Contractors who clean rectangular air ducts in offices, kitchens and hospitals need a small tethered tracked robot with a powered rotating brush. It drives in through an opening and brushes floor, roof and walls, and the contractor's vacuum draws off the dust it loosens. The operator stands outside and must see ahead, behind and where the brush works. If the robot dies inside, he pulls it out by its line.

The buyer is a dealer in cleaning equipment. He sells the robot with his own control box and vacuum, and repairs it himself. He wants worn brushes changed on site with one key, and the electronics reached without dismantling the brush lift. The ducts are dry, but full of fine dust.

The maker is a sheet-metal and machining shop. It has no budget for moulds or dies, and one fitter builds each robot with hand tools.

| Target or limit | Value |
|---|---|
| Volume | 120 a year |
| Cost to make, without control box and vacuum | 2,800 euros at most |
| Ducts | 400 to 600 mm high, 450 mm wide or more |
| Working distance from the opening | 12 m |
| Mass | 13 kg at most; can be lifted by one hand |
| Travel speed | 12 m/min or more |
| Slopes | 20 degrees, forwards and in reverse |
| Screw tips and seams on the floor | 7 mm |
| Drag of the line / recovery pull | 30 N / 200 N |
| Brush force on the roof | 10 N |
| Brush from floor to highest position | 15 s at most |
| Supply, given | 24 V DC, 15 A; 170 W at most in steady work |
| Vacuum hose, given | 32 mm bore, 35 L/s, up to 0.28 bar below ambient |

## Design

**What the duct asks**

Heights are measured from the duct floor, and y from the robot's middle plane.

- Climbing: 13 kg on 20 degrees needs 44 N, and the line adds 30 N. That is 37 N per track, or 2.3 N m on a wheel of 62 mm pitch radius.
- Lifting: a brush head of about 1.7 kg on an arm of nearly 400 mm, the arm itself and 10 N on the roof make about 10.5 N m with the arm level.
- Brushing: 10 N × 0.4 friction × 0.18 m = 0.7 N m.

**Reaching floor and roof with one brush**

1. *A single arm carries a brush at each side of its tip.* The pivot is 164 mm high, the arm 383 mm long and the brush 360 mm across. With the arm level, the bristles press 16 mm into the floor. At 60 degrees they reach 164 + 332 + 180 = 676 mm.
2. *The arm is arched.* When it is down, pivot and brush axis are both at 164 mm, but the lift below needs its pin at 202 mm to fit its stroke in. The arch rises to that pin. Two 3 mm cheeks, 50 mm apart, make the arm.
3. *A screw ram lifts it.* A gearmotor on the pivot is the alternative. The 42 mm size used for the tracks gives 4 N m against 10.5, so it would need another stage and a brake. A 15 W worm motor on a Tr8x2 screw pushes with 360 N and locks itself. Its lever is 84 mm at the bottom (30 N m) and 42 mm at the top (15 N m), where only about 5 N m is needed. The stroke of 67 mm at 6.7 mm/s takes 10 s.
4. *The ram pin is 42CrMo4.* At the current limit the ram pushes with about 720 N. The 6 mm pin spans the cheeks and sees about 400 MPa, which would bend the 303 stainless of the pivot pin.
5. *Limit switches end the travel, and a stop pin backs them up.* The pin meets a notch in the cheeks 2 degrees past either end.

**Bristles that miss the tracks**

6. *The brush motor lies along the arm and drives through mitre gears.* Laid across, the 36 mm motor takes 110 mm with its shaft, before any bearing. The long rings now stand 88 mm apart. The brushes get 0.8 N m at 300 rpm, against 0.7 needed.
7. *Three rings a side.* Long bristles sweep from 30.5 to 89.5 mm off the middle, inside the wheels. In the track lanes they would strike the belts when the arm is down. A dense ring 176 mm across clears the belts by 47 mm. A conical ring passes outside the tracks and reaches walls and corners, one side to a pass.
8. *One M4 screw holds each brush set*, so rings change with one key.

**Two motors in a narrow hull**

9. *The motors reach into the wheels.* Each is 107 mm long behind its face. Two need 214 mm, and the hull is 160 mm wide inside. With their faces at y 110, 6 mm remains between them.
10. *Each drive wheel runs on two 6810 bearings on the motor's sleeve.* A wheel on the gearbox shaft would load it with belt pull. An outer bearing in the side plate would depend on the alignment of four standoffs. A square coupling, floating in a pocket, passes torque only.
11. *A 4 N m, 37 rpm gearmotor drives each track*, against 2.3 N m needed. Belt speed is 37 × 0.39 m = 14.4 m/min.
12. *The belt is an endless T10 with a soft rubber facing*, 32 mm wide and 860 mm long. The facing is 2.5 mm thick, as high as the outer teeth of a double-sided belt; a thicker one would lift the skirt and slow the air. The idler axle slides 15 mm in slots to tension it.

**Picking up dust**

13. *A 180 mm mouth spans the floor between the wheels.* A rubber skirt leaves about 1500 mm² open, so 35 L/s enters at 23 m/s. The mouth's hard edge is 16 mm up and lies inside the belts' curve, so the belts meet a slope first in reverse.
14. *The nozzle is printed in PA12.* Its flared, webbed duct would otherwise need a mould, or many small sheets welded airtight.

**Keeping dust out and leads slack**

15. *The hull is welded from 5052 sheet.* At this volume and cost a cast hull can't repay its pattern, and a milled one wastes most of its block. Foam gaskets, a cloth boot round the ram and a membrane vent close it.
16. *The hatch has a fixed ram cover and a small lid.* Four screws free the lid, which carries board and lamps. Turned over, it lies on the bench between the idlers with its leads connected.
17. *Moving leads bow freely.* The brush and camera leads cross the pivot in an open guard. The two that ride on the ram are tied to the lift motor's can and leave through windows in the ram stands.
18. *The line pulls on an M6 eye.* A short strop takes the force, and a slack loop protects the plug. The 20 m tether has 2.5 mm² power cores: 0.28 ohm × 5.2 A loses 1.5 V.

**Making 120 a year without moulds**

- Hull, deck, covers, handles, side plates, brackets, cheeks, flanges: 5052 sheet, laser-cut, bent where needed. Bends stay straight. Hull threads are cut after welding. The shallow sump under the lift motor is milled from 5052 plate.
- Wheels, sleeves, hubs, carriers, ram tube and rod: 6061, turned. Bearing seats that must align are cut in one chucking.
- Head housing, ram base, cross blocks: 6061, milled. Ram stands: 6061 plate, laser-cut.
- Couplings, axles, brush shaft, pivot and stop pins: 303 stainless, turned or milled.
- Lamp and camera shells: 6061 bar, bored, with ribs and foot milled. Belt skids: milled acetal.
- Bought: motors, bearings, belts, lead screw and nut, gears, seals, bristle rings on turned cores, three cameras, four lamps, hoses for suction and handle grips, connectors.

**Order of assembly**

1. Weld and coat the hull; fit rear-wall parts, cameras and nozzle.
2. Fit motors in sleeves and the handles with their grips glued on, then wheels, skids, belts and side plates, all from outside; tension the belts.
3. Build the ram aside and lower it through the hatch.
4. Fit ram cover, boot and brackets, then the finished arm.
5. Tie the harness and set both limit strikers from above.
6. Plug in and close the lid; fit brushes, hose and tether.

**Check against the brief**

| Target | Verdict |
|---|---|
| 120 a year, no moulds or dies | Met. Sawn from ribbed profile, the lamp and camera shells would need two extrusion dies, and moulded cores for the bristle rings a supplier with fitting tools. So both shells are machined from 6061 bar and the cores from plastic bar, at more cost; lamp heat is to be tested. Bearings, bushes and clinch nuts are pressed in; how one fitter does this with hand tools has to be worked out |
| Cost | Not costed: parts and hours have to be priced against the 2,800 euros before release. Sheet hull, bought belts and motors, and a printed nozzle serve it |
| Duct height | Met: 344 mm over the lowered brush, 676 mm reach |
| Duct width | Met: 385 mm over the corner bristles |
| 12 m distance | Met: 15 m hose, 20 m tether |
| 13 kg | Design mass 10.15 kg; a fuller estimate is 11.6 kg. To be weighed |
| One-hand lift | Strength met: on one handle the robot hangs tilted, so 128 N acts at about 45 degrees to the plate. That would bend a 7 × 4 mm bar at about 110 MPa, and a snatch can double it to 220; 5052-H32 yields near 190. So the handles are 6 mm sheet, for 147 MPa at most (220 × 4/6). The bar is thin to hold, so slit rubber hose rounds it where the hand pulls. This leaves 18 mm of finger room beside the lamps, which is to be tried with gloves |
| 12 m/min | Met: 14.4 |
| 20 degree slope | Torque met. Grip needs a friction of 0.61 at 13 kg and 0.7 at 10 kg; to be tested on dusty sheet. Dust makes a slip likely, so the belts have a soft rubber facing in place of outer teeth; its grade is to be chosen in that test |
| 7 mm screws and seams | Met with new belts: the side plates are the lowest fixed metal, at 8 mm. Wear of 1 mm uses up the margin, so the facing needs a wear limit. Wheel flanges run at 3 mm, but roll over; the rubber skirt bends |
| 30 N drag | Motor pull met: 64 N rated per track. Grip needs a friction of 0.3 on the flat at 10 kg, to be shown in the slope's test |
| 200 N recovery | Eye rated 75 kg; the 2 mm wall is to be tested |
| 10 N on the roof | Lift met at both ends of travel: 30 N m against 10.5, and 15 against 5. The brush's 0.8 N m against 0.72 rests on an assumed friction; its torque has to be measured, and a stronger motor chosen if it falls short |
| 15 s lift | Met: 10 s |
| 170 W | Met: 5.2 A, 125 W. With bridges at their limits, briefly 194 W |
| Hose and vacuum | Hose size met; pick-up, and the nozzle's 3 mm walls at 0.28 bar, are to be tested. At 44 m/s, 15 m of smooth hose loses about 0.1 bar, and corrugated hose, as chosen, can lose two to three times that, which may use up the 0.28 bar. So the flow has to be measured through the full hose, and a smooth-bore one chosen if it falls short |
| View | Met at the brush, and ahead with the arm raised in a 600 mm duct, where the bristles end 240 mm up. Behind, the hose hides part of the view; the rear camera's place has to be tried in a duct. Missed ahead with the brush on the floor, and in a 400 mm duct even at the roof, where they end 40 mm up: the front camera, at 82 mm, then looks into its bristles. A fourth camera must go on the arm's nose, in the 61 mm strip between the long bristles, with its own light, as they also shade the lamps; its view past them and its lead's way over the pivot have to be worked out |
| One-key brushes, lid access | Met; the lid comes off with the arm raised, or with the brushes removed |
| Dust sealing | To be tested |

Two gaps in cleaning stay open: the strip under the arm and the track lanes need offset passes. A 450 mm duct leaves 83 mm a side for them, but the buyer must still be asked whether he takes the extra passes. A third misses the brief, and has to be closed. The last 52 mm beside a wall never comes under the mouth, so it relies on the corner bristles and the duct's own extraction. The brief gives no such extraction, so rubber wipers ahead of the tracks have to be worked out. Driving forward, they steer this dust into the mouth's lane, and it goes in under the skirt's front edge, 6 mm up, on the same pass. Whether corner bristles bent in by the wall strike them must still be checked.

To the buyer: the choices and lists above and the model that follows are still without the fourth camera and the wipers. We won't release it until both are worked out, the belts' facing is chosen and the cost is priced.

design.py (build123d, millimetres) builds the pieces and their assembly, and ends with product, the parts list, where each made piece names the folder of its shop programs. Its other words: bodies: what moves as one, the first standing still; joins: how the copies of a body hold; joints: a tree, each at 0 in the pose drawn; loops: pins that close a linkage; couples: gears, screws, belts and cables; followers: pushed along until they touch; rolls: how it runs on the floor; cables: drawn only; order: each copy with the way it comes from, and how far; show: about six seconds of the product at work; along: threaded on before the wire is fixed; slings: cloth or cord fast to two bodies; yearly: how many are made in a year; spec: the ratings, loads, sizes and flows of such a product; drives: what moves each axis; tools: tool points with their payload; unit: two parts of one bought reducer or screw. Part 1 of 4:

FILE: design.py
"""Tracked duct-cleaning robot: two belt tracks, an arched arm lifted by a screw ram, and a twin cross brush."""
import math

from build123d import *

# x runs forward from the rear axle, y to the robot's left, z up. Sizes across are measured from the middle plane.

# ---- Standard parts
PITCH = {2: 0.4, 3: 0.5, 4: 0.7, 5: 0.8, 6: 1}  # metric coarse threads
CLEAR = {3: 3.4, 4: 4.5, 5: 5.5, 6: 6.6}  # clearance holes
SINK = 2.24  # ISO 10642 head, in thread diameters
CAP_HEAD = {3: (5.5, 2.5), 4: (7, 3), 5: (8.5, 4), 6: (10, 5)}  # ISO 4762 head and key
KEY_AF = {3: 2, 4: 2.5, 5: 3, 6: 4}  # key of button and countersunk heads
CIRCLIP = {12: (11.5, 1, 3.3, 1.8), 15: (14.3, 1, 3.6, 2.2), 50: (47, 2, 6.9, 5.1)}  # DIN 471 groove, thickness, lug, width
EDGE = 0.4  # lead-in on turned corners
TIGHT_SHAFT, TIGHT_BORE, FREE_SHAFT = 0.01, -0.02, -0.02  # bearing seats k5, N7 and g6: the ring that turns is the tight one

# ---- Tracks
BELT_PITCH, BELT_TEETH, WHEEL_TEETH, BELT_W = 10, 86, 39, 32  # T10
BELT_CORE, BELT_TOOTH_H, BELT_TOOTH_W = 2, 2.5, (5.3, 3.5)
BELT_FACING = 2.5  # soft rubber outside, for grip in dust; a thicker one lifts the skirt
PITCH_R = WHEEL_TEETH * BELT_PITCH / math.tau
WHEELBASE = (BELT_TEETH - WHEEL_TEETH) * BELT_PITCH / 2
AXLE_Z = PITCH_R + BELT_CORE / 2 + BELT_FACING
WHEEL_D, WHEEL_W, WHEEL_Y = 122.3, 34, 96  # tip circle of a T10 pulley of 39 teeth, DIN 7721
IDLER_D = 117.1  # plain, under the tips of the belt's inner teeth
GROOVE_R, GROOVE_AT, GROOVE_FLANK = 2.3, 59.7, 22  # T10 gap with a round root
RIM_R, SPOKE_W, WINDOW_R, HUB_WALL = 55, 9, 6.5, 4
WHEEL_SCREW_R, WHEEL_SCREWS, WHEEL_THREAD = 42, 4, 9
FLANGE_D, FLANGE_BORE, FLANGE_T = 125, 65.4, 2
FLANGE_RINGS, RING_GROOVE = (109, 118), 0.3  # the two fine rings on each wheel's rim
CAP_D, CAP_T = 98, 3
DRIVE_BEARING, IDLER_BEARING = (50, 65, 7), (12, 28, 8)  # 6810 and 6001, two in each wheel
WHEEL_LIP, CAP_PILOT, CAP_HUB = 2, 5, (40, 7)
CAP_BOSS, CAP_CENTRE, PLATE_HOLE = (18, 4), (7, 5), 24  # the boss turns free in the side plate's hole
DRIVE_SPACER = (WHEEL_W + FLANGE_T - WHEEL_LIP - 2 * DRIVE_BEARING[2] - CAP_PILOT) / 2
IDLER_SPACER = (WHEEL_W + FLANGE_T - WHEEL_LIP - 2 * IDLER_BEARING[2]) / 2
# Gear motors: diameter, gearbox, can diameter, can, boss, bolt circle, thread, shaft, flat
TRACK_MOTOR, BRUSH_MOTOR = (42, 48, 36, 50, 25, 32, 4, 20, 14), (36, 33, 35.8, 57, 22, 28, 3, 20, 15)
MOTOR_SHAFT, MOTOR_FLAT, MOTOR_BOSS_H, ENCODER_L = 8, 3, 2.5, 9
SHAFT_COLLAR, PINION_SHIM = (10, 5), (8, 14, 1)  # the brush motor's shoulder, and the DIN 988 ring that is picked to set the pinion's cone
MOTOR_Y, SLEEVE_Y, SLEEVE_PCD, SLEEVE_WALL = 110, 81, 66, 5
SLEEVE_OUT = [(50, 4), (78, 5), (54.5, 8), (DRIVE_BEARING[0] + FREE_SHAFT, 26)]
SLEEVE_IN = [(42.3, MOTOR_Y - SLEEVE_Y), (25.1, 2.7), (22, 2.3), (43, 9)]
SLEEVE_GROOVE = (47, WHEEL_Y + WHEEL_LIP - SLEEVE_Y + 2 * DRIVE_BEARING[2] + DRIVE_SPACER, 2.15)  # DIN 471
COUPLING_AF, COUPLING_R, COUPLING_L, COUPLING_SET = 22, 4, TRACK_MOTOR[8], 10.5  # a square driver, its set screw beyond the sleeve's end
CAP_POCKET = (COUPLING_AF + 0.3, 3, 11)  # across, corner, depth
SHAFT_END_Y = MOTOR_Y + TRACK_MOTOR[7]
AXLE_Y, AXLE_AF = 79.5, 10
AXLE_OUT = [(18, 5.5), (28, 4), (16, 9), (IDLER_BEARING[0] + FREE_SHAFT, 44.5)]
AXLE_GROOVE = (11.5, WHEEL_Y + WHEEL_LIP - AXLE_Y + 2 * IDLER_BEARING[2] + IDLER_SPACER, 1.3)  # DIN 471
IDLER_TRAVEL, FORK_X, FORK_Z, TENSION_HOLE = (-10, 5), 254, (49, 82), 3.2
LOCK_X = WHEELBASE + sum(IDLER_TRAVEL) / 2
PLATE_Y, PLATE_T, PLATE_Z, PLATE_L, PLATE_LOBE, PLATE_CORNER = 137, 5, (8, 135), 228, 45, (9, 18)
PLATE_NOSE, PLATE_SLOT = PLATE_L + PLATE_LOBE, (44, IDLER_BEARING[0] + 0.2)
STANDOFFS = [(x, z) for z in (21, 112) for x in (60, 165)]
STANDOFF_AF = 12
SKID_X, SKID_Z, SKID_W, SKID_NOSE, SKID_HOLE, SKID_SET_L = (48, 180), (7.1, 34), 20, 4, 14, 17.2

# ---- Hull
HULL_Y, HULL_T, DECK_Z, DECK_T = 80, 5, 123, 5
SIDE_OUTLINE = [(-44, 108), (-44, 48), (-20, 22), (42, 22), (51, 12), (69, 12), (78, 22), (147, 22), (156, 12), (174, 12), (183, 22), (211, 22), (228, FORK_Z[0]), (242, FORK_Z[0]), (FORK_X, 57),
                (FORK_X, 74), (242, FORK_Z[1]), (224, FORK_Z[1]), (220, 94), (220, DECK_Z), (-16, DECK_Z)]  # the fork is short, to clear the bristles
REAR_X, FRONT_X, FLOOR_Z, PAN_T, PAN_R = -40, 216, 26, 2, 2
DECK_X = (-12, 219)
PAN_LINE = [(DECK_X[0] - 1, 121.5), (REAR_X, 106), (REAR_X, 50), (-18, FLOOR_Z), (206, FLOOR_Z), (FRONT_X, 36), (FRONT_X, DECK_Z - DECK_T)]
BED_X, BED_T, BED_NOTCH = (64, 152), 4, (92, 48)  # the notch, from that x and that wide, lets the lift motor's gearbox swing
SUMP_X, SUMP_SIZE, SUMP_R, SUMP_DEPTH, SUMP_WALL = 171, (50, 28), 7, 4, 4  # the motor's can dips over it, and keeps 4 mm of air on the stop pin
HATCH_X, HATCH_Y = (64, 206), 66
COVER_X, LID_X, LID_Y, LID_T = (53, 219), (132, 219), 79, 3
WELL_X = (141, HATCH_X[1])  # the opening in the ram cover that the lid shuts
GASKET_T, LID_SHIM = 1.5, (3, 6, 1)  # DIN 988 rings stop cover and lid when the foam is squeezed by a third
COVER_Z = DECK_Z + LID_SHIM[2] + LID_T
LID_Z = COVER_Z + LID_SHIM[2] + LID_T
COVER_SCREWS = [(x, s * y) for x, y in ((58.5, 46), (95, 72.5)) for s in (-1, 1)]
LID_SCREWS = [(x, s * 72.5) for x in (138.5, 211.5) for s in (-1, 1)]  # they go through the ram cover into the deck
BOOT_X, BOOT_HOLE, BOOT_T, BOOT_SQUEEZE, BOOT_CLOTH = 95, 55, 2, 0.3, 0.7
BOOT_FOLDS = [(29, 0.5), (27, 12), (24.5, 4.5), (22, 14), (19.5, 7), (17, 16), (14.5, 10)]  # radius and height
BOOT_CUFF = (12, 15, 21)  # radius, bottom, top
BOOT_TIE_Z = COVER_Z + sum(BOOT_CUFF[1:]) / 2
FRAME_SIZE, FRAME_HOLE, FRAME_T, FRAME_GRID = 72, 60, 2, (56, 56)
HANDLE_X, HANDLE_Z, HANDLE_T = 118, (100, 132, 171), 6  # a snatch on one handle would bend 4 mm sheet
HANDLE_W, HANDLE_WINDOW, HANDLE_WINDOW_Z = (148, 120), (115, 28), 150
HANDLE_BAR = HANDLE_Z[2] - HANDLE_WINDOW_Z - HANDLE_WINDOW[1] / 2  # its height over the window
GRIP_L, GRIP_WALL, GRIP_CORNER = 86, 2, 3
HANDLE_SCREWS = [(85, 109), (140, 109)]
GROMMET_X, GROMMET = 0, (16, 20, 17.6, 2)  # hole, flange, barb, their thickness
ARM_LEADS = {"arm camera": (4, -3), "brush": (4.5, 3)}  # diameter and y
SOCKET_AT, REAR_CAMERA_AT, FRONT_CAMERA_AT, VENT_AT = (49, 89), (-50, 88), (-54, 82), (-62, 64)  # y and z
SOCKET_D, SOCKET_AF, CAMERA_THREAD, CLINCH_HOLE = 20, 18.8, 18, {3: 4.2, 4: 5.4, 6: 8.75}  # M20 x 1 socket with flats, M18 x 1 barrel, clinch nuts
EYE_AT, EYE_RING, EYE_COLLAR, EYE_THREAD = (66, 61), (36, 20), (20, 6), (6, 13)  # M6 eye bolt; at any angle its ring clears plug and nozzle
VENT_HOLE = 8  # the hull and the brush motor's cap breathe through membranes
VENT_OUT = [(11, 1.5), (VENT_HOLE + 0.2, 5)]
LAMP_X, LAMP_Y, LAMP_HOLES, LAMP_SETS = 182, 46, (-12, 12), (-32, 32)  # 18 mm of finger room behind the handles' grips
# Ribbed shells, machined from bar: diameter, bore, axis above the foot, length
LAMP_BARREL, CAMERA_SHELL = (37, 28.2, 19, 80), (32, 24.2, 17.5, 54)
RIBS, RIB_GAP, RIB_DEPTH, FOOT_W, LAMP_L, LEAD_HOLE = 12, 2.4, 1.2, 12, 22, 7
LAMP_SEAL, LAMP_GROOVE = (28, 1.5), (30.3, 35.5, 2.15)  # O-ring, squeezed by 23%; its groove's diameter, place from the barrel's middle and width
LEAD_GROMMET, LAMP_LEAD, LAMP_LEAD_PITCH = [(10, 1.5), (LEAD_HOLE + 0.3, 10)], 2, 2.8  # squeezed in its hole, it closes on the leads
BOARD_X, BOARD_SIZE, BOARD_GRID, BOARD_T, BOARD_GAP, BOARD_LEAD_HOLE = 173.5, (60, 126), (52, 116), 1.6, 3, 7
PLUGS = {  # the middle of each connector on the board
    "tether": (-1, -57), "left lamps": (17, -57), "left track": (25, -41), "brush": (-24, -43), "lift": (-25, -26), "arm camera": (-25, 45),
    "rear camera": (-12, 57), "limits": (2, 57), "right lamps": (17, 57), "right track": (25, 41), "front camera": (25, 24)}
BRIDGES = {"right": (13, 34), "left": (13, -28), "lift": (-13, -17), "brush": (-13, -36)}  # the motor drivers on the board
PLUG_H, POST_D, GAP_PAD = 7, 4.2, (16, 10, 3.3)  # the pads lead the drivers' heat into the lid

# ---- Suction
HOSE_Z, HOSE_D, HOSE_BORE, HOSE_RIB, HOSE_CUFF = 85, 38, 32, 6, 32
NOZZLE_X, NOZZLE_WALL, NOZZLE_TOP = -64, 3, 108
MOUTH_X, MOUTH_Z = (-39, -19), (16, 25)  # it passes over duct screws and seams of 13, and lies inside the belts' curve, so that they meet a ramp or step first
MOUTH_MIDDLE, MOUTH_W = sum(MOUTH_X) / 2, MOUTH_X[1] - MOUTH_X[0]
NOZZLE_SIDE = [(REAR_X, NOZZLE_TOP), (NOZZLE_X, NOZZLE_TOP), (NOZZLE_X, 44), (MOUTH_X[0], MOUTH_Z[1]), (MOUTH_X[1], MOUTH_Z[1]), (REAR_X, 48)]
NOZZLE_NECK, NOZZLE_MOUTH, NOZZLE_FLARE, NOZZLE_WAY = 31, 90, (56, 26), 18  # the mouth spans all the floor between the wheels
NOZZLE_BODY, WING_Z = HULL_Y - 4, 21  # the body stays between the welds of the hull's sides, and the mouth's ends pass under them as low wings
NOZZLE_WEBS, NOZZLE_WEB_W = {-60: 24, -24: 40, 24: 40, 60: 24}, 7  # y and top; they take the skirt's screws, and keep the walls apart under the vacuum
# The skirt leaves 1500 mm2 open over the floor, through which 35 L/s pass at 23 m/s.
SKIRT_Z, SKIRT_INLET, SKIRT_T, SKIRT_SEAM = 1.5, 6, 1.5, 0.6  # its edge behind and in front
SKIRT_STRIP_T, SKIRT_SCREW, SKIRT_HOLE, SKIRT_PILOT = 2, (2.9, 9.5), 3.2, (2.3, 8)
SKIRT_SCREWS = [(y, sum(MOUTH_Z) / 2) for y in NOZZLE_WEBS]
NOZZLE_SCREWS = [(y, z) for y in (-24, 24) for z in (71, 97)]
SPIGOT_OUT, SPIGOT_BORE = [(38, 2), (HOSE_BORE + 0.6, 26), (HOSE_BORE + 1.6, 6)], 29  # stretches a hose of 32 bore, and ends in a bead behind the clip
GUARD_T, GUARD_W, GUARD_Z, GUARD_X, GUARD_CORNER, GUARD_HOLE = 2, 70, (62, 113), -90, 6, SPIGOT_OUT[2][0] + 0.3
CLIP_X, CLIP_SCREW_R, CLIP_ACCESS = -77, HOSE_D / 2 + 4, 10  # the hole over the clip's screw
HOSE_WAY = [(-68, 0, HOSE_Z), (-120, 0, HOSE_Z), (-164, -28, 86), (-177, -110, 87), (-164, -230, 89), (-133, -390, 96), (-90, -570, 102), (-51, -730, 108), (-10, -895, 112)]

# ---- Arm; its own sizes run along the chord from the pivot to the brush, and square to it
PIVOT_X, PIVOT_Z, ARM_TILT, ARM_REACH, ARM_RANGE = 27, 164, 20.5, 383, (0, 60)
ARM_Y, CHEEK_T, ARM_TOP, ARM_UNDER, ROOT_R, TIP_R = 25, 3, 55, 19, 22, 29
CHEEK_BACK = [(-8, 21), (66, 46), (150, ARM_TOP)]
CHEEK_BELLY = [(172, ARM_UNDER), (42, -3), (14, -17)]
CHEEK_TIP = (359, 329)  # where the top and the lower edge turn down to the head
CHEEK_WINDOWS = [((137, 35), 10, (21, 22)), ((211, 37), 0, (16, 22))]
CHEEK_SLOT = ((69, 34), 10, (22, 7))
RAM_PIN, ARM_SPACERS, ARM_SPACER_D = (88, 38), [(115, 30), (246, 37), (300, 45)], 10
BLOCKS, BLOCK_SIZE, BLOCK_PITCH, BLOCK_TOP_PITCH = [((51, 29), 10), ((103, 35), 8)], (8, 19), 11, 23  # behind their screws
STRIP_X, STRIP_W, STRIP_T, CAMERA_X, CAMERA_HOLES = (-5, 64), 32, 3, 44, (-14, 14)
LOOM_ARC, LOOM_SIZE, LOOM_WALL, LOOM_FOOT, LOOM_POST = [(-12, 29), (38, 51), (78, 57)], (16, 11), 2.5, (10, 32, 3), (10, 12, 10)
LOOM_KEEL, LOOM_KEEL_SPAN = (8, 12), (0.12, 0.62)  # under the leads' lowest sag it ties the cheeks into a channel: depth of its middle, height, and its ends along the arc
LOOM_DUCT, LOOM_LIPS, LOOM_BELL = 6, (0.66, 0.86), (14, 35)  # the duct's height, where its floor and roof begin along the arc, and their flare's radius and angle
BRACKET_T, BRACKET_R, BRACKET_W, BRACKET_FOOT, BRACKET_HOLES, BRACKET_CORNER = 4, 5, 48, 36, (27, 28), 4
HUB_Y = ARM_Y + CHEEK_T + 0.5  # the hub stands proud of the cheeks, so that it alone sets the end play
BRACKET_Y = HUB_Y + 1.2
PIVOT_D, PIVOT_BUSH = 10, (10, 12, 7, 18)  # bush: bore, outside, length, flange
STOP_R, STOP_D, STOP_END, ARM_OVERRUN = 19, 10, 6, 2  # the stop pin lies under the pivot, and is met 2 degrees past each limit switch
HUB_OUT = [(16, HUB_Y - ARM_Y), (20, 2 * ARM_Y), (16, HUB_Y - ARM_Y)]
PIN_OUT, PIN_GROOVE, PIN_BUSH = [(10, 2), (5.96, 60)], (5, 58.7, 0.8), (6, 8, 6, 12)

# ---- Lift ram; its own sizes run from the trunnions, z along the screw
RAM_X, RAM_Z, LEAD, SCREW_D, SCREW_Z = 102, 76, 2, 8, (10.5, 104)
WORM_BOX, WORM_END, WORM_CAN, WORM_HOLES = (58, 40, 33), 18, (31.5, 52), [(x, y) for x in (-13, 35) for y in (-15, 15)]
WORM_BOSS, WORM_ENCODER = (13, 1), (20, 8)
BASE_X, BASE_W, BASE_T, BASE_THROAT, BASE_PILOT = (-24, 42), 58, 10, (22.5, 8.9), WORM_BOSS[0]
RAM_BEARING, RAM_BEARING_Z = (15, 24, 5), -1  # 6802
SCREW_HUB_Z, SCREW_HUB_OUT, SCREW_HUB_GROOVE, SCREW_SET_Z, SCREW_PIN_Z = -3.6, [(RAM_BEARING[0] + TIGHT_SHAFT, 7.6), (17.4, 1), (19, 13.5)], (14.3, 1.3, 1.3), 7.8, 14.5
WIPER, TUBE_BUSH = (16, 22, 3), (16, 20.04, 12)
TUBE_Z, TUBE_OUT, TUBE_IN, TUBE_PCD = 4, [(23.9, 1), (40, 4), (24, 104)], [(20, 106), WIPER[1:]], 32
# The nut stays 5.2 above the coupling and 3 under the bush at the limit switches, and 2 and 1.4 when the arm lies on its stop pin.
NUT_OUT, NUT_AF, NUT_PIN, NUT_PIN_AT = [(19.9, 4), (12, 9)], 17, (1.5, 8), (5.8, 4.5)  # the spring pin lies across the thread, beside the lead screw
NUT_PIN_SPOT = (2, 3.5)  # spot face on which the pin's drill starts: diameter, depth below the rod's crown
ROD_D, ROD_EYE, ROD_L, ROD_BORE, ROD_AF, ROD_FLATS, ROD_NOSE = 15.95, 99, 106, (9, 83), 12, 15, 3
STAND_Y, STAND_T, STAND_BUSH, STAND_SCREWS = 30.2, 8, (6, 8, 8, 12), (-24, 40)
STAND_FOOT = FLOOR_Z + PAN_T + BED_T - RAM_Z
STAND_OUTLINE = [(-34, STAND_FOOT), (68, STAND_FOOT), (68, -25), (46, -9), (14, -3), (7, 10), (-7, 10), (-14, -5), (-34, -12)]
STAND_WINDOW = ((8, -26), (44, 24))  # the leads that ride on the ram leave through it, where they move least
# A lever in a rebate of the base carries the lower striker and the upper switch forward, under the lid's opening. From each limit to the stop pin,
# the lower switch is pressed 0.7 further and the upper one 1.3, or 2.5 turns of its striker.
LEVER_T, LEVER_Z, LEVER_SCREWS, LEVER_REBATE = 5, (-BASE_T / 2, -14), (19, 29), (7, 6.5)  # the rebate's start and radius
LEVER_OUTLINE = [(14, BASE_T / 2), (14, LEVER_Z[0]), (37, LEVER_Z[0]), (46, LEVER_Z[1]), (66, LEVER_Z[1]), (91, -20), (95, -10), (72, LEVER_Z[0]), (50, LEVER_Z[0]), (40, BASE_T / 2)]
SWITCH_SIZE, SWITCH_PITCH, SWITCH_PLUNGER, SWITCH_PRESS, SWITCH_TRAVEL = (19.8, 10.2, 6.4), 9.5, (-2.5, 10.4), 0.8, 2.5
LOWER_STRIKE, UPPER_STRIKE, STRIKER_L = (56, LEVER_Z[1] - 2), (81, 25), 16  # the strikers' tips: one on the lever, one standing still in the motor guard
# The motor guard's sizes are the hull's. Its walls run from the stands to the hull's front, and down to the floor.
HOOD_T, HOOD_Z, HOOD_X, HOOD_SCREWS = 1.5, 108, (172, 193), [(40, -16), (62, -39)]
HOOD_Y = STAND_Y + STAND_T + HOOD_T
HOOD_WALL = [(HOOD_X[0], 90), (156, 72), (134, 72), (134, 33), (153, 33), (157, 29), (203, 29), (209, 35), (209, 84), (HOOD_X[1], 84)]
TIE_AT, TIE_SPAN, TIE_SLOT, TIE_STRAP, TIE_HEAD, CAN_TIE_X = (180, 74), 10, (4, 2.5), (2.5, 1), (5, 4.7, 3.6), 54
LOOMS = {  # the leads that are tied to the guard's right and left wall: diameter, place out from the wall, and height in the tie
    -1: {"arm camera": (4, 2, 3), "right track": (4, 2, -3), "rear camera": (3, 4.9, 0), "lower limit": (2.4, 5.8, -3.4), "upper limit": (2.4, 5.8, 3.4)},
    1: {"lift": (4, 2, -3), "tether": (6, 3, 2), "brush": (4.5, 7.75, -2.75), "left track": (4, 8, 3)}}

# ---- Brush head; its own sizes run from the crossing of the two shafts
HEAD_TILT, HOUSING_X, HOUSING_H, HOUSING_CORNER = 8, (-25, 27), 46, 20
CROSS_BORE, MOTOR_BORE, MOTOR_BORE_DEPTH, MOTOR_PILOT_D, CARRIER_PCD = 34, 36, 17, 35.94, 44
MOTOR_PLATE_T, MOTOR_PLATE_PILOT, MOTOR_PLATE_GRID = 4, 1.5, (40, 36)
GEAR_MODULE, GEAR_TEETH, GEAR_FACE, GEAR_BACK, GEAR_HUB, GEAR_TOE, GEAR_SET = 1.5, 20, 6, 23, 22, 11.7, 20
HEAD_BEARING, HEAD_SHIM, SEAL = (12, 24, 6), (17, 24, 0.5), (12, 22, 7)  # 6901; the DIN 988 shims are picked to set backlash and end play
CARRIER_Y, CARRIER_OUT, CARRIER_IN = 21, [(33.95, 7), (54, 4), (30, 6.5)], [(24, 8.5), (22, 7), (14, 2)]
SHAFT_END, SHAFT_SHOULDER, SHAFT_LAND = 78, 40, 10.5
HUB_SEAT, SHOULDER_EDGE, BRUSH_THREAD = 9, 0.3, 4  # hub and shoulder meet on 25 mm2, where the screw's 2.5 kN make 100 MPa
SHAFT_D = (HUB_SEAT - 0.03, SEAL[0] - 0.08, HEAD_BEARING[0] + TIGHT_SHAFT, 15)  # hub seat, seal land (h11, so that gear and bearings pass freely), bearing seat, collar
SHAFT_OUT = [(SHAFT_D[0], SHAFT_END - SHAFT_SHOULDER), (SHAFT_D[1], SHAFT_LAND), (SHAFT_D[2], SHAFT_SHOULDER - SHAFT_LAND - GEAR_BACK), (SHAFT_D[3], GEAR_BACK + GEAR_TOE),
             (SHAFT_D[2], SHAFT_SHOULDER - SHAFT_LAND - GEAR_TOE), (SHAFT_D[1], SHAFT_LAND), (SHAFT_D[0], SHAFT_END - SHAFT_SHOULDER)]
SHAFT_KEYS = [(-53, 3, 16, 2.7), (17.5, 4, 10, 3.5), (53, 3, 16, 2.7)]  # DIN 6885: place, width, length, floor from the axis
BRUSH_D, CORE_D, RING_D, TUFTS = 360, 176, 46, 16
# Rings: bore, width. The long bristles fan out from beside the arm to just inside the wheels, which they pass when they sweep the floor.
LONG_RING, LONG_ROWS, LONG_SWEEP = (28, 32), 4, 59
CORE_RING, CORE_ROWS = (24, 14), [(3.5, 10), (8.5, 15)]  # each row's place and lean
CORNER_RING, CORNER_D, CORNER_LEAN = (CORE_RING[0], 8), 344, (27, 33)
CORNER_FILAMENT = 1.5  # stiff enough to hold the cone open at full speed
BRUSH_HUB_OUT = [(46, 4), (LONG_RING[0] - 0.1, LONG_RING[1] - 0.5), (CORE_RING[0] - 0.1, CORE_RING[1] + CORNER_RING[1] + 0.5)]  # the long ring goes on first
BRUSH_HUB_IN, BRUSH_HUB_FLAT, BRUSH_KEYWAY = [(HUB_SEAT, 39), (17, 19)], 10, HUB_SEAT / 2 + 1.4
BRUSH_CAP_OUT = [(16.8, 4), (49, 6)]
MOTOR_CAP_OUT, MOTOR_CAP_IN, MOTOR_CAP_LEAD, MOTOR_CAP_SET = [(42, 25)], [(VENT_HOLE, 2), (33, 14), (35.9, 9)], 6, 20.5
MOTOR_CAP_PAD = (110, 9, 12, 0.9)  # the square flat on its side: angle, place, length, depth

# ---- Depths of blind threads
STANDOFF_THREAD, AXLE_THREAD, STAND_THREAD, TRUNNION_THREAD = 12, 9, 12, 10.5
PIN_THREAD, BLOCK_THREAD, HOUSING_THREAD, PLATE_THREAD, SHAFT_THREAD = 11, 7, 9, 7, 12

UP, DOWN = (Align.CENTER, Align.CENTER, Align.MIN), (Align.CENTER, Align.CENTER, Align.MAX)


# ---- Features that many pieces share
def polar(r, degrees):
    return r * math.cos(math.radians(degrees)), r * math.sin(math.radians(degrees))


def length(steps):
    return sum(long for _, long in steps)


def contour(steps, inside=False, edge=EDGE):
    """The (radius, z) corners of a row of (diameter, length) steps, with a lead-in on each corner that stands out."""
    sign, points, z = -1 if inside else 1, [], 0
    for k, (d, long) in enumerate(steps):
        falls = [sign * (d - steps[j][0]) / 2 if 0 <= j < len(steps) else math.inf for j in (k - 1, k + 1)]
        a, b = (edge if fall >= 2 * edge and long > 3 * edge else 0 for fall in falls)
        points += [(d / 2 - sign * a, z)] + [(d / 2, z + a)] * bool(a) + [(d / 2, z + long - b)] * bool(b) + [(d / 2 - sign * b, z + long)]
        z += long
    return points


def half_section(outside, inside=None, edge=EDGE):
    """The sketch that a turned piece is revolved from."""
    bore = contour(inside, True, edge) if inside else [(0, 0), (0, length(outside))]
    with BuildSketch(Plane.XZ) as section:
        Polygon(*contour(outside, edge=edge), *bore[::-1], align=None)
    return section.sketch


def turned(outside, inside=None, edge=EDGE):
    with BuildPart() as piece:
        revolve(half_section(outside, inside, edge), Axis.Z)
    return piece.part


def bent_section(line, t, r):
    """The edge of a sheet whose outer face follows the line and turns left at each bend."""
    ways = [(Vector(b) - Vector(a)).normalized() for a, b in zip(line, line[1:])]
    sides = [Vector(-w.Y, w.X) for w in ways]
    inner = [Vector(p) + (a + b) * (t / (1 + a.dot(b))) for p, a, b in zip(line, sides[:1] + sides, sides + sides[-1:])]
    with BuildSketch(Plane.XZ) as section:
        with BuildLine():
            FilletPolyline(*line, radius=r + t)
            FilletPolyline(*inner, radius=r)
            Line(line[0], inner[0])
            Line(line[-1], inner[-1])
        make_face()
    return section.sketch


def face_at(origin, normal):
    return Plane(origin, z_dir=normal).location


def drill(d, depth):
    Cylinder(d / 2, depth, align=DOWN, mode=Mode.SUBTRACT)


def tap_drill_depth(m, depth):
    return depth + 3 * PITCH[m]


def tap(m, depth):
    """A blind thread, with the tap drill running on past it."""
    drill(m, depth)
    drill(m - PITCH[m], tap_drill_depth(m, depth))


def countersink(m, depth):
    drill(CLEAR[m], depth)
    Cone(CLEAR[m] / 2, SINK * m / 2, (SINK * m - CLEAR[m]) / 2, align=DOWN, mode=Mode.SUBTRACT)


def groove(d, z, width):
    cutter = Solid.make_cylinder(d, width).cut(Solid.make_cylinder(d / 2, width))
    add(Pos(0, 0, z) * cutter, mode=Mode.SUBTRACT)


def flats(across, z, height, size=40):
    """Two spanner or driving flats that face along y."""
    with Locations(*[(0, s * (across + size) / 2, z) for s in (-1, 1)]):
        Box(size, size, height, align=UP, mode=Mode.SUBTRACT)


# ---- Where the links stand
ARM = Pos(PIVOT_X, 0, PIVOT_Z) * Rot(0, -ARM_TILT, 0)
HEAD = ARM * Pos(ARM_REACH, 0, 0) * Rot(0, -HEAD_TILT, 0)


def ram_pose(chord):
    """Length from trunnion to pin, and lean forward in degrees, with the arm's chord at that angle."""
    pin = (Pos(PIVOT_X - RAM_X, 0, PIVOT_Z - RAM_Z) * Rot(0, -chord, 0) * Pos(RAM_PIN[0], 0, RAM_PIN[1])).position
    return pin.length, math.degrees(math.atan2(pin.X, pin.Z))


RAM_L, RAM_LEAN = ram_pose(ARM_TILT)
RAM = Pos(RAM_X, 0, RAM_Z) * Rot(0, RAM_LEAN, 0)
LEVER_Y = BASE_W / 2 - LEVER_T
# Each limit switch stands square under its striker at the end of the ram's swing that it watches: the lower one on the stand, the upper one on the lever.
SWITCHES = [Rot(0, 0, turn) * Pos(x - SWITCH_PLUNGER[0], z + SWITCH_PRESS - SWITCH_PLUNGER[1])
            for turn, (x, z) in ((-ram_pose(ARM_RANGE[0])[1], LOWER_STRIKE), (ram_pose(ARM_RANGE[1])[1], UPPER_STRIKE))]
SWITCH_HOLES = [[tuple((at * Pos(s * SWITCH_PITCH / 2, 0)).position)[:2] for s in (-1, 1)] for at in SWITCHES]
HOOD_NUT = (RAM_X + UPPER_STRIKE[0], SWITCH_SIZE[2] / 2 - LEVER_Y)
WHEEL_HOLES = [polar(WHEEL_SCREW_R, 360 * k / WHEEL_SCREWS) for k in range(WHEEL_SCREWS)]
SLEEVE_HOLES = [polar(SLEEVE_PCD / 2, 45 + 90 * k) for k in range(4)]
TUBE_HOLES = [polar(TUBE_PCD / 2, 60 + 120 * k) for k in range(3)]
CARRIER_HOLES = [polar(CARRIER_PCD / 2, 120 * k) for k in range(3)]
AXLE_CROSS_HOLES = (HULL_Y + HULL_T / 2 - AXLE_Y, PLATE_Y + PLATE_T / 2 - AXLE_Y)
BRACKET_SCREWS = [(PIVOT_X + a * BRACKET_HOLES[1] / 2, s * (BRACKET_Y + BRACKET_HOLES[0])) for s in (-1, 1) for a in (-1, 1)]
STAND_HOLES = [(RAM_X + x, s * (STAND_Y + STAND_T / 2)) for s in (-1, 1) for x in STAND_SCREWS]
LAMP_SCREWS = [(LAMP_X + x, s * LAMP_Y) for s in (-1, 1) for x in LAMP_HOLES]


def grid(x, size):
    return [(x + a * size[0] / 2, b * size[1] / 2) for a in (-1, 1) for b in (-1, 1)]


def motor_holes(motor):
    return [polar(motor[5] / 2, 45 + 90 * k) for k in range(4)]


FRAME_SCREWS, BOARD_SCREWS = grid(BOOT_X, FRAME_GRID), grid(BOARD_X, BOARD_GRID)
BOARD_LEAD_HOLES = [(LAMP_X - BOARD_X, s * LAMP_Y) for s in (-1, 1)]
BLOCK_PLACES = [Pos(*at) * Rot(0, 0, tilt) for at, tilt in BLOCKS]
BLOCK_HOLES = [tuple((at * Pos(0, s * BLOCK_PITCH / 2)).position)[:2] for at in BLOCK_PLACES for s in (-1, 1)]
HEAD_HOLES = [tuple((Pos(ARM_REACH, 0) * Rot(0, 0, HEAD_TILT) * Pos(*at)).position)[:2] for at in CARRIER_HOLES]


# ---- Hull
def make_hull_side():
    """Carries the motor sleeve, and runs on past the front wall as the idler's fork."""
    with BuildPart() as side:
        with BuildSketch() as plate:
            Polygon(*SIDE_OUTLINE, align=None)
            fillet(plate.vertices(), 4)
            with Locations((0, AXLE_Z)):
                Circle(SLEEVE_OUT[0][0] / 2 + 0.15, mode=Mode.SUBTRACT)
            with Locations((LOCK_X, AXLE_Z)):
                RectangleRounded(IDLER_TRAVEL[1] - IDLER_TRAVEL[0] + AXLE_OUT[0][0], AXLE_AF + 0.3, 2, mode=Mode.SUBTRACT)
        extrude(amount=HULL_T)
        for m, places in ((4, [(x, AXLE_Z + z) for x, z in SLEEVE_HOLES]), (5, HANDLE_SCREWS + STANDOFFS)):
            with Locations(*places):
                Hole(m / 2)
        with Locations(face_at((FORK_X, AXLE_Z, HULL_T / 2), (1, 0, 0))):
            drill(TENSION_HOLE, FORK_X - WHEELBASE)
        with Locations(face_at((LOCK_X, FORK_Z[1], HULL_T / 2), (0, 1, 0))):
            drill(3, FORK_Z[1] - AXLE_Z)
    return side.part


def socket_hole():
    """Its flats keep the tether's socket from turning."""
    with BuildSketch() as hole:
        Circle(SOCKET_D / 2 + 0.1)
        Rectangle(2 * SOCKET_D, SOCKET_AF + 0.2, mode=Mode.INTERSECT)
    return hole.sketch


REAR_HOLES = [(REAR_CAMERA_AT, CAMERA_THREAD + 0.2), (EYE_AT, CLINCH_HOLE[6]), (VENT_AT, VENT_HOLE), *((at, CLINCH_HOLE[4]) for at in NOZZLE_SCREWS)]


def sump_outline(wall=0):
    with BuildSketch() as outline:
        RectangleRounded(*(v + 2 * wall for v in SUMP_SIZE), SUMP_R + wall)
    return outline.sketch


def make_hull_pan():
    """Rear slope, rear wall, floor and front wall in one bent sheet."""
    with BuildPart() as pan:
        extrude(bent_section(PAN_LINE, PAN_T, PAN_R), HULL_Y, both=True)
        with BuildSketch(Plane((REAR_X, *SOCKET_AT), x_dir=(0, 0, 1), z_dir=(1, 0, 0))):
            add(socket_hole())
        extrude(amount=PAN_T, mode=Mode.SUBTRACT)
        for (y, z), d in REAR_HOLES:
            with Locations(face_at((REAR_X, y, z), (-1, 0, 0))):
                drill(d, PAN_T)
        with Locations(face_at((FRONT_X, *FRONT_CAMERA_AT), (1, 0, 0))):
            drill(CAMERA_THREAD + 0.2, PAN_T)
        with Locations(*[(x, y, FLOOR_Z + PAN_T) for x, y in STAND_HOLES]):
            drill(CLEAR[4], PAN_T)
        extrude(Pos(SUMP_X, 0, FLOOR_Z) * sump_outline(), PAN_T, mode=Mode.SUBTRACT)
    return pan.part


def make_sump():
    """A shallow dish, welded under the floor's window."""
    with BuildPart() as sump:
        extrude(sump_outline(SUMP_WALL), -SUMP_DEPTH - PAN_T)
        extrude(sump_outline(), -SUMP_DEPTH, mode=Mode.SUBTRACT)
    return sump.part


def make_ram_bed():
    """Doubles the floor from side to side, where the ram stands on it."""
    with BuildPart() as bed:
        with BuildSketch():
            with Locations((sum(BED_X) / 2, 0)):
                Rectangle(BED_X[1] - BED_X[0], 2 * HULL_Y)
            with Locations((BED_NOTCH[0], 0)):
                RectangleRounded(BED_X[1], BED_NOTCH[1], 6, align=(Align.MIN, Align.CENTER), mode=Mode.SUBTRACT)
            with Locations(*STAND_HOLES):
                Circle(CLEAR[4] / 2, mode=Mode.SUBTRACT)
        extrude(amount=BED_T)
    return bed.part


def cover_outline(span, screws, hole):
    with BuildSketch() as outline:
        with Locations((sum(span) / 2, 0)):
            RectangleRounded(span[1] - span[0], 2 * LID_Y, 6)
        with Locations(*screws):
            Circle(hole / 2, mode=Mode.SUBTRACT)
    return outline.sketch


def hatch(span):
    with BuildSketch() as opening:
        with Locations((sum(span) / 2, 0)):
            RectangleRounded(span[1] - span[0], 2 * HATCH_Y, 6)
    return opening.sketch


def make_deck():
    with BuildPart() as deck:
        with BuildSketch():
            with Locations((sum(DECK_X) / 2, 0)):
                Rectangle(DECK_X[1] - DECK_X[0], 2 * HULL_Y)
            add(hatch(HATCH_X), mode=Mode.SUBTRACT)
            with Locations((GROMMET_X, 0)):
                Circle(GROMMET[0] / 2, mode=Mode.SUBTRACT)
        extrude(amount=DECK_T)
        for m, places in ((3, COVER_SCREWS + LID_SCREWS), (4, BRACKET_SCREWS)):
            with Locations(*places):
                Hole(m / 2)
    return deck.part


def foam_gasket(span, screws, opening):
    with BuildPart() as gasket:
        extrude(cover_outline(span, screws, LID_SHIM[1] + 0.2), GASKET_T)
        extrude(hatch(opening), GASKET_T, mode=Mode.SUBTRACT)
    return gasket.part


def make_cover_gasket():
    return foam_gasket(COVER_X, COVER_SCREWS + LID_SCREWS, HATCH_X)


def make_lid_gasket():
    return foam_gasket(LID_X, LID_SCREWS, WELL_X)


def make_ram_cover():
    """Shuts the hatch round the ram, and stays on for service."""
    with BuildPart() as cover:
        with BuildSketch():
            add(cover_outline(COVER_X, COVER_SCREWS + LID_SCREWS, CLEAR[3]))
            add(hatch(WELL_X), mode=Mode.SUBTRACT)
            with Locations((BOOT_X, 0)):
                Circle(BOOT_HOLE / 2, mode=Mode.SUBTRACT)
        extrude(amount=LID_T)
        with Locations(*FRAME_SCREWS):
            Hole(1.5)
    return cover.part


def make_lid():
    """Carries the lamps above and the control board below; it comes off by four screws, with arm and ram in place."""
    with BuildPart() as lid:
        extrude(cover_outline(LID_X, LID_SCREWS, CLEAR[3]), LID_T)
        for d, places in ((CLEAR[3], LAMP_SCREWS), (POST_D, BOARD_SCREWS), (LEAD_HOLE, [(LAMP_X, s * LAMP_Y) for s in (-1, 1)])):
            with Locations(*places):
                Hole(d / 2)
    return lid.part


def boot_flange(hole):
    with BuildSketch() as flange:
        RectangleRounded(FRAME_SIZE, FRAME_SIZE, 8)
        Circle(hole / 2, mode=Mode.SUBTRACT)
        with Locations(*grid(0, FRAME_GRID)):
            Circle(CLEAR[3] / 2, mode=Mode.SUBTRACT)
    return flange.sketch


def make_boot_frame():
    """Clamps the ram's boot to the cover."""
    with BuildPart() as frame:
        extrude(boot_flange(FRAME_HOLE), FRAME_T)
    return frame.part


def make_handle():
    low, knee, top = HANDLE_Z
    half = [(HANDLE_W[0] / 2, low), (HANDLE_W[0] / 2, knee), (HANDLE_W[1] / 2, top)]
    with BuildPart() as handle:
        with BuildSketch() as plate:
            Polygon(*[(HANDLE_X + x, z) for x, z in half], *[(HANDLE_X - x, z) for x, z in half[::-1]], align=None)
            fillet(plate.vertices(), 6)
            with Locations((HANDLE_X, HANDLE_WINDOW_Z)):
                SlotOverall(*HANDLE_WINDOW, mode=Mode.SUBTRACT)
            with Locations(*STANDOFFS[2:]):
                Circle(7.5, mode=Mode.SUBTRACT)
            with Locations(*HANDLE_SCREWS):
                Circle(CLEAR[5] / 2, mode=Mode.SUBTRACT)
        extrude(amount=HANDLE_T)
    return handle.part


def make_handle_grip():
    """A slit rubber hose, glued round the bar from inside, where the hand pulls."""
    with BuildPart() as grip:
        with Locations((0, 0, -GRIP_WALL)):
            Box(GRIP_L, HANDLE_BAR + 2 * GRIP_WALL, HANDLE_T + GRIP_WALL, align=UP)
        fillet(grip.edges().filter_by(Axis.X).group_by(Axis.Z)[0], GRIP_CORNER)
        Box(GRIP_L, HANDLE_BAR, HANDLE_T, align=UP, mode=Mode.SUBTRACT)
    return grip.part


def ribbed_profile(d, bore, foot):
    """The section of a lamp or camera shell: cooling ribs and a flat foot."""
    with BuildSketch() as profile:
        Circle(d / 2)
        with PolarLocations(d / 2, RIBS - 2, -90 + 540 / RIBS, 360 - 720 / RIBS):
            Rectangle(2 * RIB_DEPTH, RIB_GAP, mode=Mode.SUBTRACT)
        Rectangle(FOOT_W, foot, align=(Align.CENTER, Align.MAX))
        Circle(bore / 2, mode=Mode.SUBTRACT)
    return profile.sketch


def ribbed_shell(size, threads, lead=0):
    d, bore, foot, long = size
    with BuildPart() as shell:
        extrude(ribbed_profile(d, bore, foot), long / 2, both=True)
        with Locations(*[face_at((0, -foot, z), (0, -1, 0)) for z in threads]):
            drill(3, foot)
        if lead:
            with Locations(face_at((0, -foot, 0), (0, -1, 0))):
                drill(lead, foot)
    return shell.part


def make_lamp_barrel():
    """Each mouth has a lead-in, and behind it the groove of the O-ring that seals the lamp."""
    (_, bore, _, long), (d, z, width) = LAMP_BARREL, LAMP_GROOVE
    with BuildPart() as barrel:
        add(ribbed_shell(LAMP_BARREL, LAMP_HOLES + LAMP_SETS, LEAD_HOLE))
        with Locations(*[face_at((0, 0, s * long / 2), (0, 0, s)) for s in (-1, 1)]):
            Cone(bore / 2, bore / 2 + EDGE, EDGE, align=DOWN, mode=Mode.SUBTRACT)
        with Locations(*[(0, 0, s * (z + width / 2)) for s in (-1, 1)]):
            Cylinder(d / 2, width, mode=Mode.SUBTRACT)
    return barrel.part


def make_control_board():
    with BuildPart() as board:
        with BuildSketch():
            RectangleRounded(*BOARD_SIZE, 3)
            with Locations(*grid(0, BOARD_GRID)):
                Circle(1.6, mode=Mode.SUBTRACT)
            with Locations(*BOARD_LEAD_HOLES):
                Circle(BOARD_LEAD_HOLE / 2, mode=Mode.SUBTRACT)
        extrude(amount=BOARD_T)
    return board.part


# ---- Suction
def fan(neck, mouth, top, drop=0):
    """The nozzle seen from behind."""
    half = [(mouth, 0), (mouth, NOZZLE_FLARE[1] - drop), (neck, NOZZLE_FLARE[0]), (neck, top)]
    with BuildSketch(Plane.YZ) as outline:
        Polygon(*half, *[(-y, z) for y, z in half[::-1]], align=None)
    return outline.sketch


def mouth_outline(z, grown=0):
    with BuildSketch(Plane.XY.offset(z)) as outline:
        with Locations((MOUTH_MIDDLE, 0)):
            SlotOverall(2 * (NOZZLE_MOUTH + grown), MOUTH_W + 2 * grown, rotation=90)
    return outline.sketch


def mouth_holes(proud=0):
    """The places of the skirt's screws, behind and in front."""
    return [face_at((x + s * proud, y, z), (s, 0, 0)) for s, x in zip((-1, 1), MOUTH_X) for y, z in SKIRT_SCREWS]


def make_nozzle():
    """Leads from a slot across the duct floor up the hull's back to the hose."""
    w, (_, _, knee, ankle, instep, shin), lip = NOZZLE_WALL, NOZZLE_SIDE, MOUTH_Z[1] - MOUTH_Z[0]
    with BuildPart() as way:
        with BuildSketch(Plane.XZ):
            Polygon((REAR_X - w, NOZZLE_TOP), (NOZZLE_X + w + 1, NOZZLE_TOP), (knee[0] + w + 1, knee[1] + 1), (ankle[0] + w, ankle[1] + 1), (ankle[0] + w, ankle[1] - 1),
                    (instep[0] - w, instep[1] - 1), (shin[0] - w, shin[1] - 1), align=None)
        extrude(amount=NOZZLE_MOUTH, both=True)
        extrude(mouth_outline(MOUTH_Z[0], -w), lip - 1)
        extrude(fan(NOZZLE_WAY, NOZZLE_BODY - w - 1, NOZZLE_TOP - w - 1, 1.5), NOZZLE_X, mode=Mode.INTERSECT)
        for y, top in NOZZLE_WEBS.items():
            with Locations((0, y, 0)):
                Box(-2 * NOZZLE_X, NOZZLE_WEB_W, top, align=UP, mode=Mode.SUBTRACT)
    with BuildPart() as nozzle:
        with BuildSketch(Plane.XZ):
            Polygon(*NOZZLE_SIDE, align=None)
        extrude(amount=NOZZLE_MOUTH + w, both=True)
        extrude(mouth_outline(MOUTH_Z[0]), lip)
        extrude(fan(NOZZLE_NECK, NOZZLE_BODY, NOZZLE_TOP + w), NOZZLE_X - w, mode=Mode.INTERSECT)
        extrude(mouth_outline(MOUTH_Z[0]), WING_Z - MOUTH_Z[0])
        add(way.part, mode=Mode.SUBTRACT)
        with Locations(face_at((NOZZLE_X, 0, HOSE_Z), (-1, 0, 0))):
            drill(SPIGOT_OUT[0][0] + 0.5, SPIGOT_OUT[0][1])
            drill(SPIGOT_BORE, 2 * w)
        with Locations(*[face_at((NOZZLE_X, y, z), (-1, 0, 0)) for y, z in NOZZLE_SCREWS]):
            drill(CLEAR[4], REAR_X - NOZZLE_X)
        with Locations(*mouth_holes()):
            drill(*SKIRT_PILOT)
    return nozzle.part


def make_skirt():
    """A rubber band round the mouth. The air comes in low and fast under its front edge, from the brush's side; it bends over screws and seams."""
    with BuildPart() as skirt:
        extrude(mouth_outline(SKIRT_Z, SKIRT_T), MOUTH_Z[1] - SKIRT_Z)
        extrude(mouth_outline(SKIRT_Z), MOUTH_Z[1] - SKIRT_Z, mode=Mode.SUBTRACT)
        with Locations((MOUTH_MIDDLE, 0, 0)):
            for width, height in ((3 * NOZZLE_MOUTH, SKIRT_INLET), (SKIRT_SEAM, MOUTH_Z[1])):
                Box(MOUTH_W, width, height, align=(Align.MIN, Align.CENTER, Align.MIN), mode=Mode.SUBTRACT)
        with Locations((MOUTH_MIDDLE, 0, 0)):
            flats(2 * NOZZLE_BODY, WING_Z, MOUTH_Z[1] - WING_Z)
        with Locations(*mouth_holes(SKIRT_T)):
            drill(SKIRT_HOLE, SKIRT_T)
    return skirt.part


def make_skirt_strip():
    with BuildPart() as strip:
        with BuildSketch():
            with Locations((0, sum(MOUTH_Z) / 2)):
                RectangleRounded(2 * NOZZLE_BODY, MOUTH_Z[1] - MOUTH_Z[0], 2)
            with Locations(*SKIRT_SCREWS):
                Circle(SKIRT_HOLE / 2, mode=Mode.SUBTRACT)
        extrude(amount=SKIRT_STRIP_T)
    return strip.part


def make_spigot():
    return turned(SPIGOT_OUT, [(SPIGOT_BORE, length(SPIGOT_OUT))])


GUARD_LINE = [(GUARD_Z[0], 0), (GUARD_Z[1], 0), (GUARD_Z[1], NOZZLE_X - GUARD_X)]


def make_hose_guard():
    """Clamps the spigot's collar to the nozzle, and roofs the hose clip."""
    with BuildPart() as guard:
        extrude(bent_section(GUARD_LINE, GUARD_T, PAN_R), GUARD_W / 2, both=True)
        fillet(guard.edges().filter_by(Axis.X).group_by(Axis.Z)[-1] + guard.edges().filter_by(Axis.Z).group_by(Axis.X)[0], GUARD_CORNER)
        with Locations((HOSE_Z, 0, GUARD_T)):
            drill(GUARD_HOLE, GUARD_T)
        with Locations(*[(z, y, GUARD_T) for y, z in NOZZLE_SCREWS]):
            drill(CLEAR[4], GUARD_T)
        with Locations(face_at((GUARD_Z[1], -CLIP_SCREW_R, NOZZLE_X - CLIP_X), (1, 0, 0))):
            drill(CLIP_ACCESS, GUARD_T)
    return guard.part


# ---- Tracks
def side_plate(outer):
    """Guards the track, and carries the outer end of the idler's axle with its tension screw."""
    low, top = PLATE_Z
    with BuildPart() as plate:
        with BuildSketch() as outline:
            with Locations((PLATE_L / 2, (low + top) / 2)):
                Rectangle(PLATE_L - 2, top - low)
            fillet(outline.vertices().group_by(Axis.Y)[-1], PLATE_CORNER[0])
            fillet(outline.vertices().group_by(Axis.Y)[0], PLATE_CORNER[1])
            with Locations((PLATE_L / 2, AXLE_Z)):
                SlotCenterToCenter(PLATE_L, 2 * PLATE_LOBE)
            with Locations((0, AXLE_Z)):
                Circle(PLATE_HOLE / 2, mode=Mode.SUBTRACT)
            with Locations((WHEELBASE, AXLE_Z)):
                SlotOverall(*PLATE_SLOT, mode=Mode.SUBTRACT)
        extrude(amount=PLATE_T)
        with Locations(*[face_at((x, z, PLATE_T * (outer > 0)), (0, 0, outer)) for x, z in STANDOFFS]):
            countersink(5, PLATE_T)
        with Locations(face_at((PLATE_NOSE, AXLE_Z, PLATE_T / 2), (1, 0, 0))):
            drill(TENSION_HOLE, PLATE_NOSE - WHEELBASE)
    return plate.part


def make_right_side_plate():
    return side_plate(1)


def make_left_side_plate():
    return side_plate(-1)


STANDOFF_L = PLATE_Y - HULL_Y - HULL_T


def make_standoff():
    with BuildPart() as standoff:
        with BuildSketch():
            RegularPolygon(STANDOFF_AF / 2, 6, major_radius=False)
        extrude(amount=STANDOFF_L)
        with Locations(face_at((0, 0, 0), (0, 0, -1)), (0, 0, STANDOFF_L)):
            tap(5, STANDOFF_THREAD)
    return standoff.part


SKID_SETS = [Pos(*at, SKID_W / 2) * Rot(0, 0, angle) * face_at((SKID_SET_L, 0, 0), (1, 0, 0)) for at, angle in zip(STANDOFFS, (30, 150))]  # onto the hexagon's flats


def make_belt_skid():
    """Backs the belt's lower run between the wheels."""
    (x0, x1), (z0, z1) = SKID_X, SKID_Z
    with BuildPart() as skid:
        with BuildSketch() as outline:
            Polygon((x0, z0 + SKID_NOSE), (x0 + 14, z0), (x1 - 14, z0), (x1, z0 + SKID_NOSE), (x1 - 3, z1 - 7), (x1 - 10, z1), (x1 - 27, z1),
                    (x1 - 37, z0 + 10), (x0 + 34, z0 + 10), (x0 + 24, z1), (x0 + 7, z1), (x0 + 1, z1 - 8), align=None)
            fillet(outline.vertices(), 4.5)
            with Locations(*STANDOFFS[:2]):
                Circle(SKID_HOLE / 2, mode=Mode.SUBTRACT)
        extrude(amount=SKID_W)
        with Locations(*SKID_SETS):
            drill(4, SKID_SET_L)
    return skid.part

def make_motor_sleeve():
    """Holds the motor inside, and both of the wheel's bearings on one turned seat outside: they are in line, and belt pull bypasses the gearbox."""
    with BuildPart() as sleeve:
        revolve(half_section(SLEEVE_OUT, SLEEVE_IN), Axis.Z)
        groove(*SLEEVE_GROOVE)
        with Locations(*[(x, y, length(SLEEVE_OUT[:2])) for x, y in SLEEVE_HOLES]):
            countersink(4, SLEEVE_OUT[1][1])
        with Locations(*[(x, y, length(SLEEVE_IN[:3])) for x, y in motor_holes(TRACK_MOTOR)]):
            countersink(4, SLEEVE_WALL)
    return sleeve.part


def tooth_gap():
    """One gap of the toothed rim, on the x axis."""
    out, across = polar(GROOVE_R, 90 + GROOVE_FLANK)
    reach = WHEEL_D / 2 + 4
    mouth = across + (reach - GROOVE_AT - out) * math.tan(math.radians(GROOVE_FLANK))
    with BuildSketch() as gap:
        with BuildLine():
            ThreePointArc((GROOVE_AT + out, across), (GROOVE_AT - GROOVE_R, 0), (GROOVE_AT + out, -across))
            Polyline((GROOVE_AT + out, -across), (reach, -mouth), (reach, mouth), (GROOVE_AT + out, across))
        make_face()
    return gap.sketch


def wheel_windows(seat):
    with BuildSketch() as windows:
        Circle(RIM_R)
        Circle(seat / 2 + HUB_WALL, mode=Mode.SUBTRACT)
        with PolarLocations(RIM_R / 2, WHEEL_SCREWS):
            Rectangle(RIM_R + 2, SPOKE_W, mode=Mode.SUBTRACT)
        fillet(windows.vertices(), WINDOW_R)
    return windows.sketch


DRIVE_WHEEL_IN = [(61, WHEEL_LIP), (DRIVE_BEARING[1] + TIGHT_BORE, WHEEL_W - WHEEL_LIP)]
IDLER_WHEEL_IN = [(24.5, WHEEL_LIP), (IDLER_BEARING[1] + TIGHT_BORE, WHEEL_W - WHEEL_LIP)]


def spoked_wheel(d, bore, teeth=0):
    with BuildPart() as wheel:
        revolve(half_section([(d, WHEEL_W)], bore), Axis.Z)
        with BuildSketch():
            add(wheel_windows(bore[-1][0]))
            if teeth:
                with PolarLocations(0, teeth):
                    add(tooth_gap())
        extrude(amount=WHEEL_W, mode=Mode.SUBTRACT)
        with Locations(*[face_at((x, y, z), (0, 0, way)) for x, y in WHEEL_HOLES for z, way in ((0, -1), (WHEEL_W, 1))]):
            tap(4, WHEEL_THREAD)
    return wheel.part


def make_drive_wheel():
    return spoked_wheel(WHEEL_D, DRIVE_WHEEL_IN, WHEEL_TEETH)


def make_idler_wheel():
    return spoked_wheel(IDLER_D, IDLER_WHEEL_IN)


def make_wheel_flange():
    with BuildPart() as flange:
        with BuildSketch():
            Circle(FLANGE_D / 2)
            Circle(FLANGE_BORE / 2, mode=Mode.SUBTRACT)
            with Locations(*WHEEL_HOLES):
                Circle(CLEAR[4] / 2, mode=Mode.SUBTRACT)
        extrude(amount=FLANGE_T)
        with BuildSketch(Plane.XY.offset(FLANGE_T)):
            for d in FLANGE_RINGS[::-1]:
                Circle((d + RING_GROOVE) / 2)
                Circle((d - RING_GROOVE) / 2, mode=Mode.SUBTRACT)
        extrude(amount=-RING_GROOVE, mode=Mode.SUBTRACT)
    return flange.part


def make_wheel_cap():
    """Shuts the idler's bore, closely round its axle."""
    with BuildPart() as cap:
        with BuildSketch():
            Circle(CAP_D / 2)
            Circle(IDLER_BEARING[0] / 2 + 0.4, mode=Mode.SUBTRACT)
        extrude(amount=CAP_T)
        with Locations(*[(x, y, CAP_T) for x, y in WHEEL_HOLES]):
            countersink(4, CAP_T)
    return cap.part


DRIVE_CAP_OUT = [CAP_HUB, (DRIVE_BEARING[1] - 0.15, CAP_PILOT), (CAP_D, CAP_T), CAP_BOSS]


def cap_pocket():
    with BuildSketch() as pocket:
        RectangleRounded(CAP_POCKET[0], CAP_POCKET[0], CAP_POCKET[1])
    return pocket.sketch


def make_drive_cap():
    """Clamps the bearings in the wheel. The greased blind pocket floats on the coupling, and takes 7 N m with 11 MPa."""
    with BuildPart() as cap:
        revolve(half_section(DRIVE_CAP_OUT), Axis.Z)
        extrude(cap_pocket(), CAP_POCKET[2], mode=Mode.SUBTRACT)
        with Locations((0, 0, length(DRIVE_CAP_OUT))):
            drill(*CAP_CENTRE)
        with Locations(*[(x, y, length(DRIVE_CAP_OUT[:3])) for x, y in WHEEL_HOLES]):
            countersink(4, CAP_T)
    return cap.part


DRIVE_SPACER_SIZE = [(DRIVE_BEARING[1] - 0.2, DRIVE_SPACER)], [(61.5, DRIVE_SPACER)]
INNER_SPACER_SIZE = [(54, DRIVE_SPACER - 0.1)], [(DRIVE_BEARING[0] + 0.3, DRIVE_SPACER - 0.1)]
IDLER_SPACER_SIZE = [(IDLER_BEARING[1] - 0.2, IDLER_SPACER)], [(24, IDLER_SPACER)]


def make_drive_spacer():
    return turned(*DRIVE_SPACER_SIZE)


def make_inner_spacer():
    """Lies between the drive bearings' inner rings; it is 0.1 shorter than the outer spacer, so that it can't preload them."""
    return turned(*INNER_SPACER_SIZE)


def make_idler_spacer():
    return turned(*IDLER_SPACER_SIZE)


def shaft_seat():
    """Fits the gear motor's 8 mm shaft and its flat."""
    with BuildSketch() as seat:
        Circle(MOTOR_SHAFT / 2 + 0.01)
        with Locations((MOTOR_FLAT + 0.02, 0)):
            Rectangle(MOTOR_SHAFT, MOTOR_SHAFT, align=(Align.MIN, Align.CENTER), mode=Mode.SUBTRACT)
    return seat.sketch


def make_track_coupling():
    """Broached to the shaft's flat, and locked on it by a set screw."""
    with BuildPart() as coupling:
        with BuildSketch():
            RectangleRounded(COUPLING_AF, COUPLING_AF, COUPLING_R)
            add(shaft_seat(), mode=Mode.SUBTRACT)
        extrude(amount=COUPLING_L)
        with Locations(face_at((COUPLING_AF / 2, 0, COUPLING_SET), (1, 0, 0))):
            drill(4, COUPLING_AF / 2)
    return coupling.part


def end_washer(outside, m):
    with BuildPart() as washer:
        revolve(half_section(outside), Axis.Z)
        with Locations((0, 0, length(outside))):
            countersink(m, length(outside))
    return washer.part


def make_idler_axle():
    """Lies in the slots of fork and side plate; a tension screw draws each end forward."""
    tongue, seat = AXLE_OUT[0][0], AXLE_OUT[-1][0]
    with BuildPart() as axle:
        revolve(half_section(AXLE_OUT), Axis.Z)
        groove(*AXLE_GROOVE)
        flats(AXLE_AF, 0, AXLE_OUT[0][1])
        for d, z in zip((tongue, seat), AXLE_CROSS_HOLES):
            with Locations(face_at((d / 2, 0, z), (1, 0, 0))):
                drill(3, d)
        with Locations(face_at((-tongue / 2, 0, AXLE_CROSS_HOLES[0]), (-1, 0, 0))):
            drill(TENSION_HOLE, tongue - AXLE_THREAD)
    return axle.part


# ---- Lift ram
def make_ram_stand():
    with BuildPart() as stand:
        with BuildSketch() as plate:
            Polygon(*STAND_OUTLINE, align=None)
            fillet(plate.vertices(), 3)
            with Locations(STAND_WINDOW[0]):
                SlotOverall(*STAND_WINDOW[1], mode=Mode.SUBTRACT)
        extrude(amount=STAND_T)
        Hole(STAND_BUSH[1] / 2)
        for m, places in ((2, SWITCH_HOLES[0]), (3, HOOD_SCREWS)):
            with Locations(*places):
                Hole(m / 2)
        with Locations(*[face_at((x, STAND_FOOT, STAND_T / 2), (0, -1, 0)) for x in STAND_SCREWS]):
            tap(4, STAND_THREAD)
    return stand.part
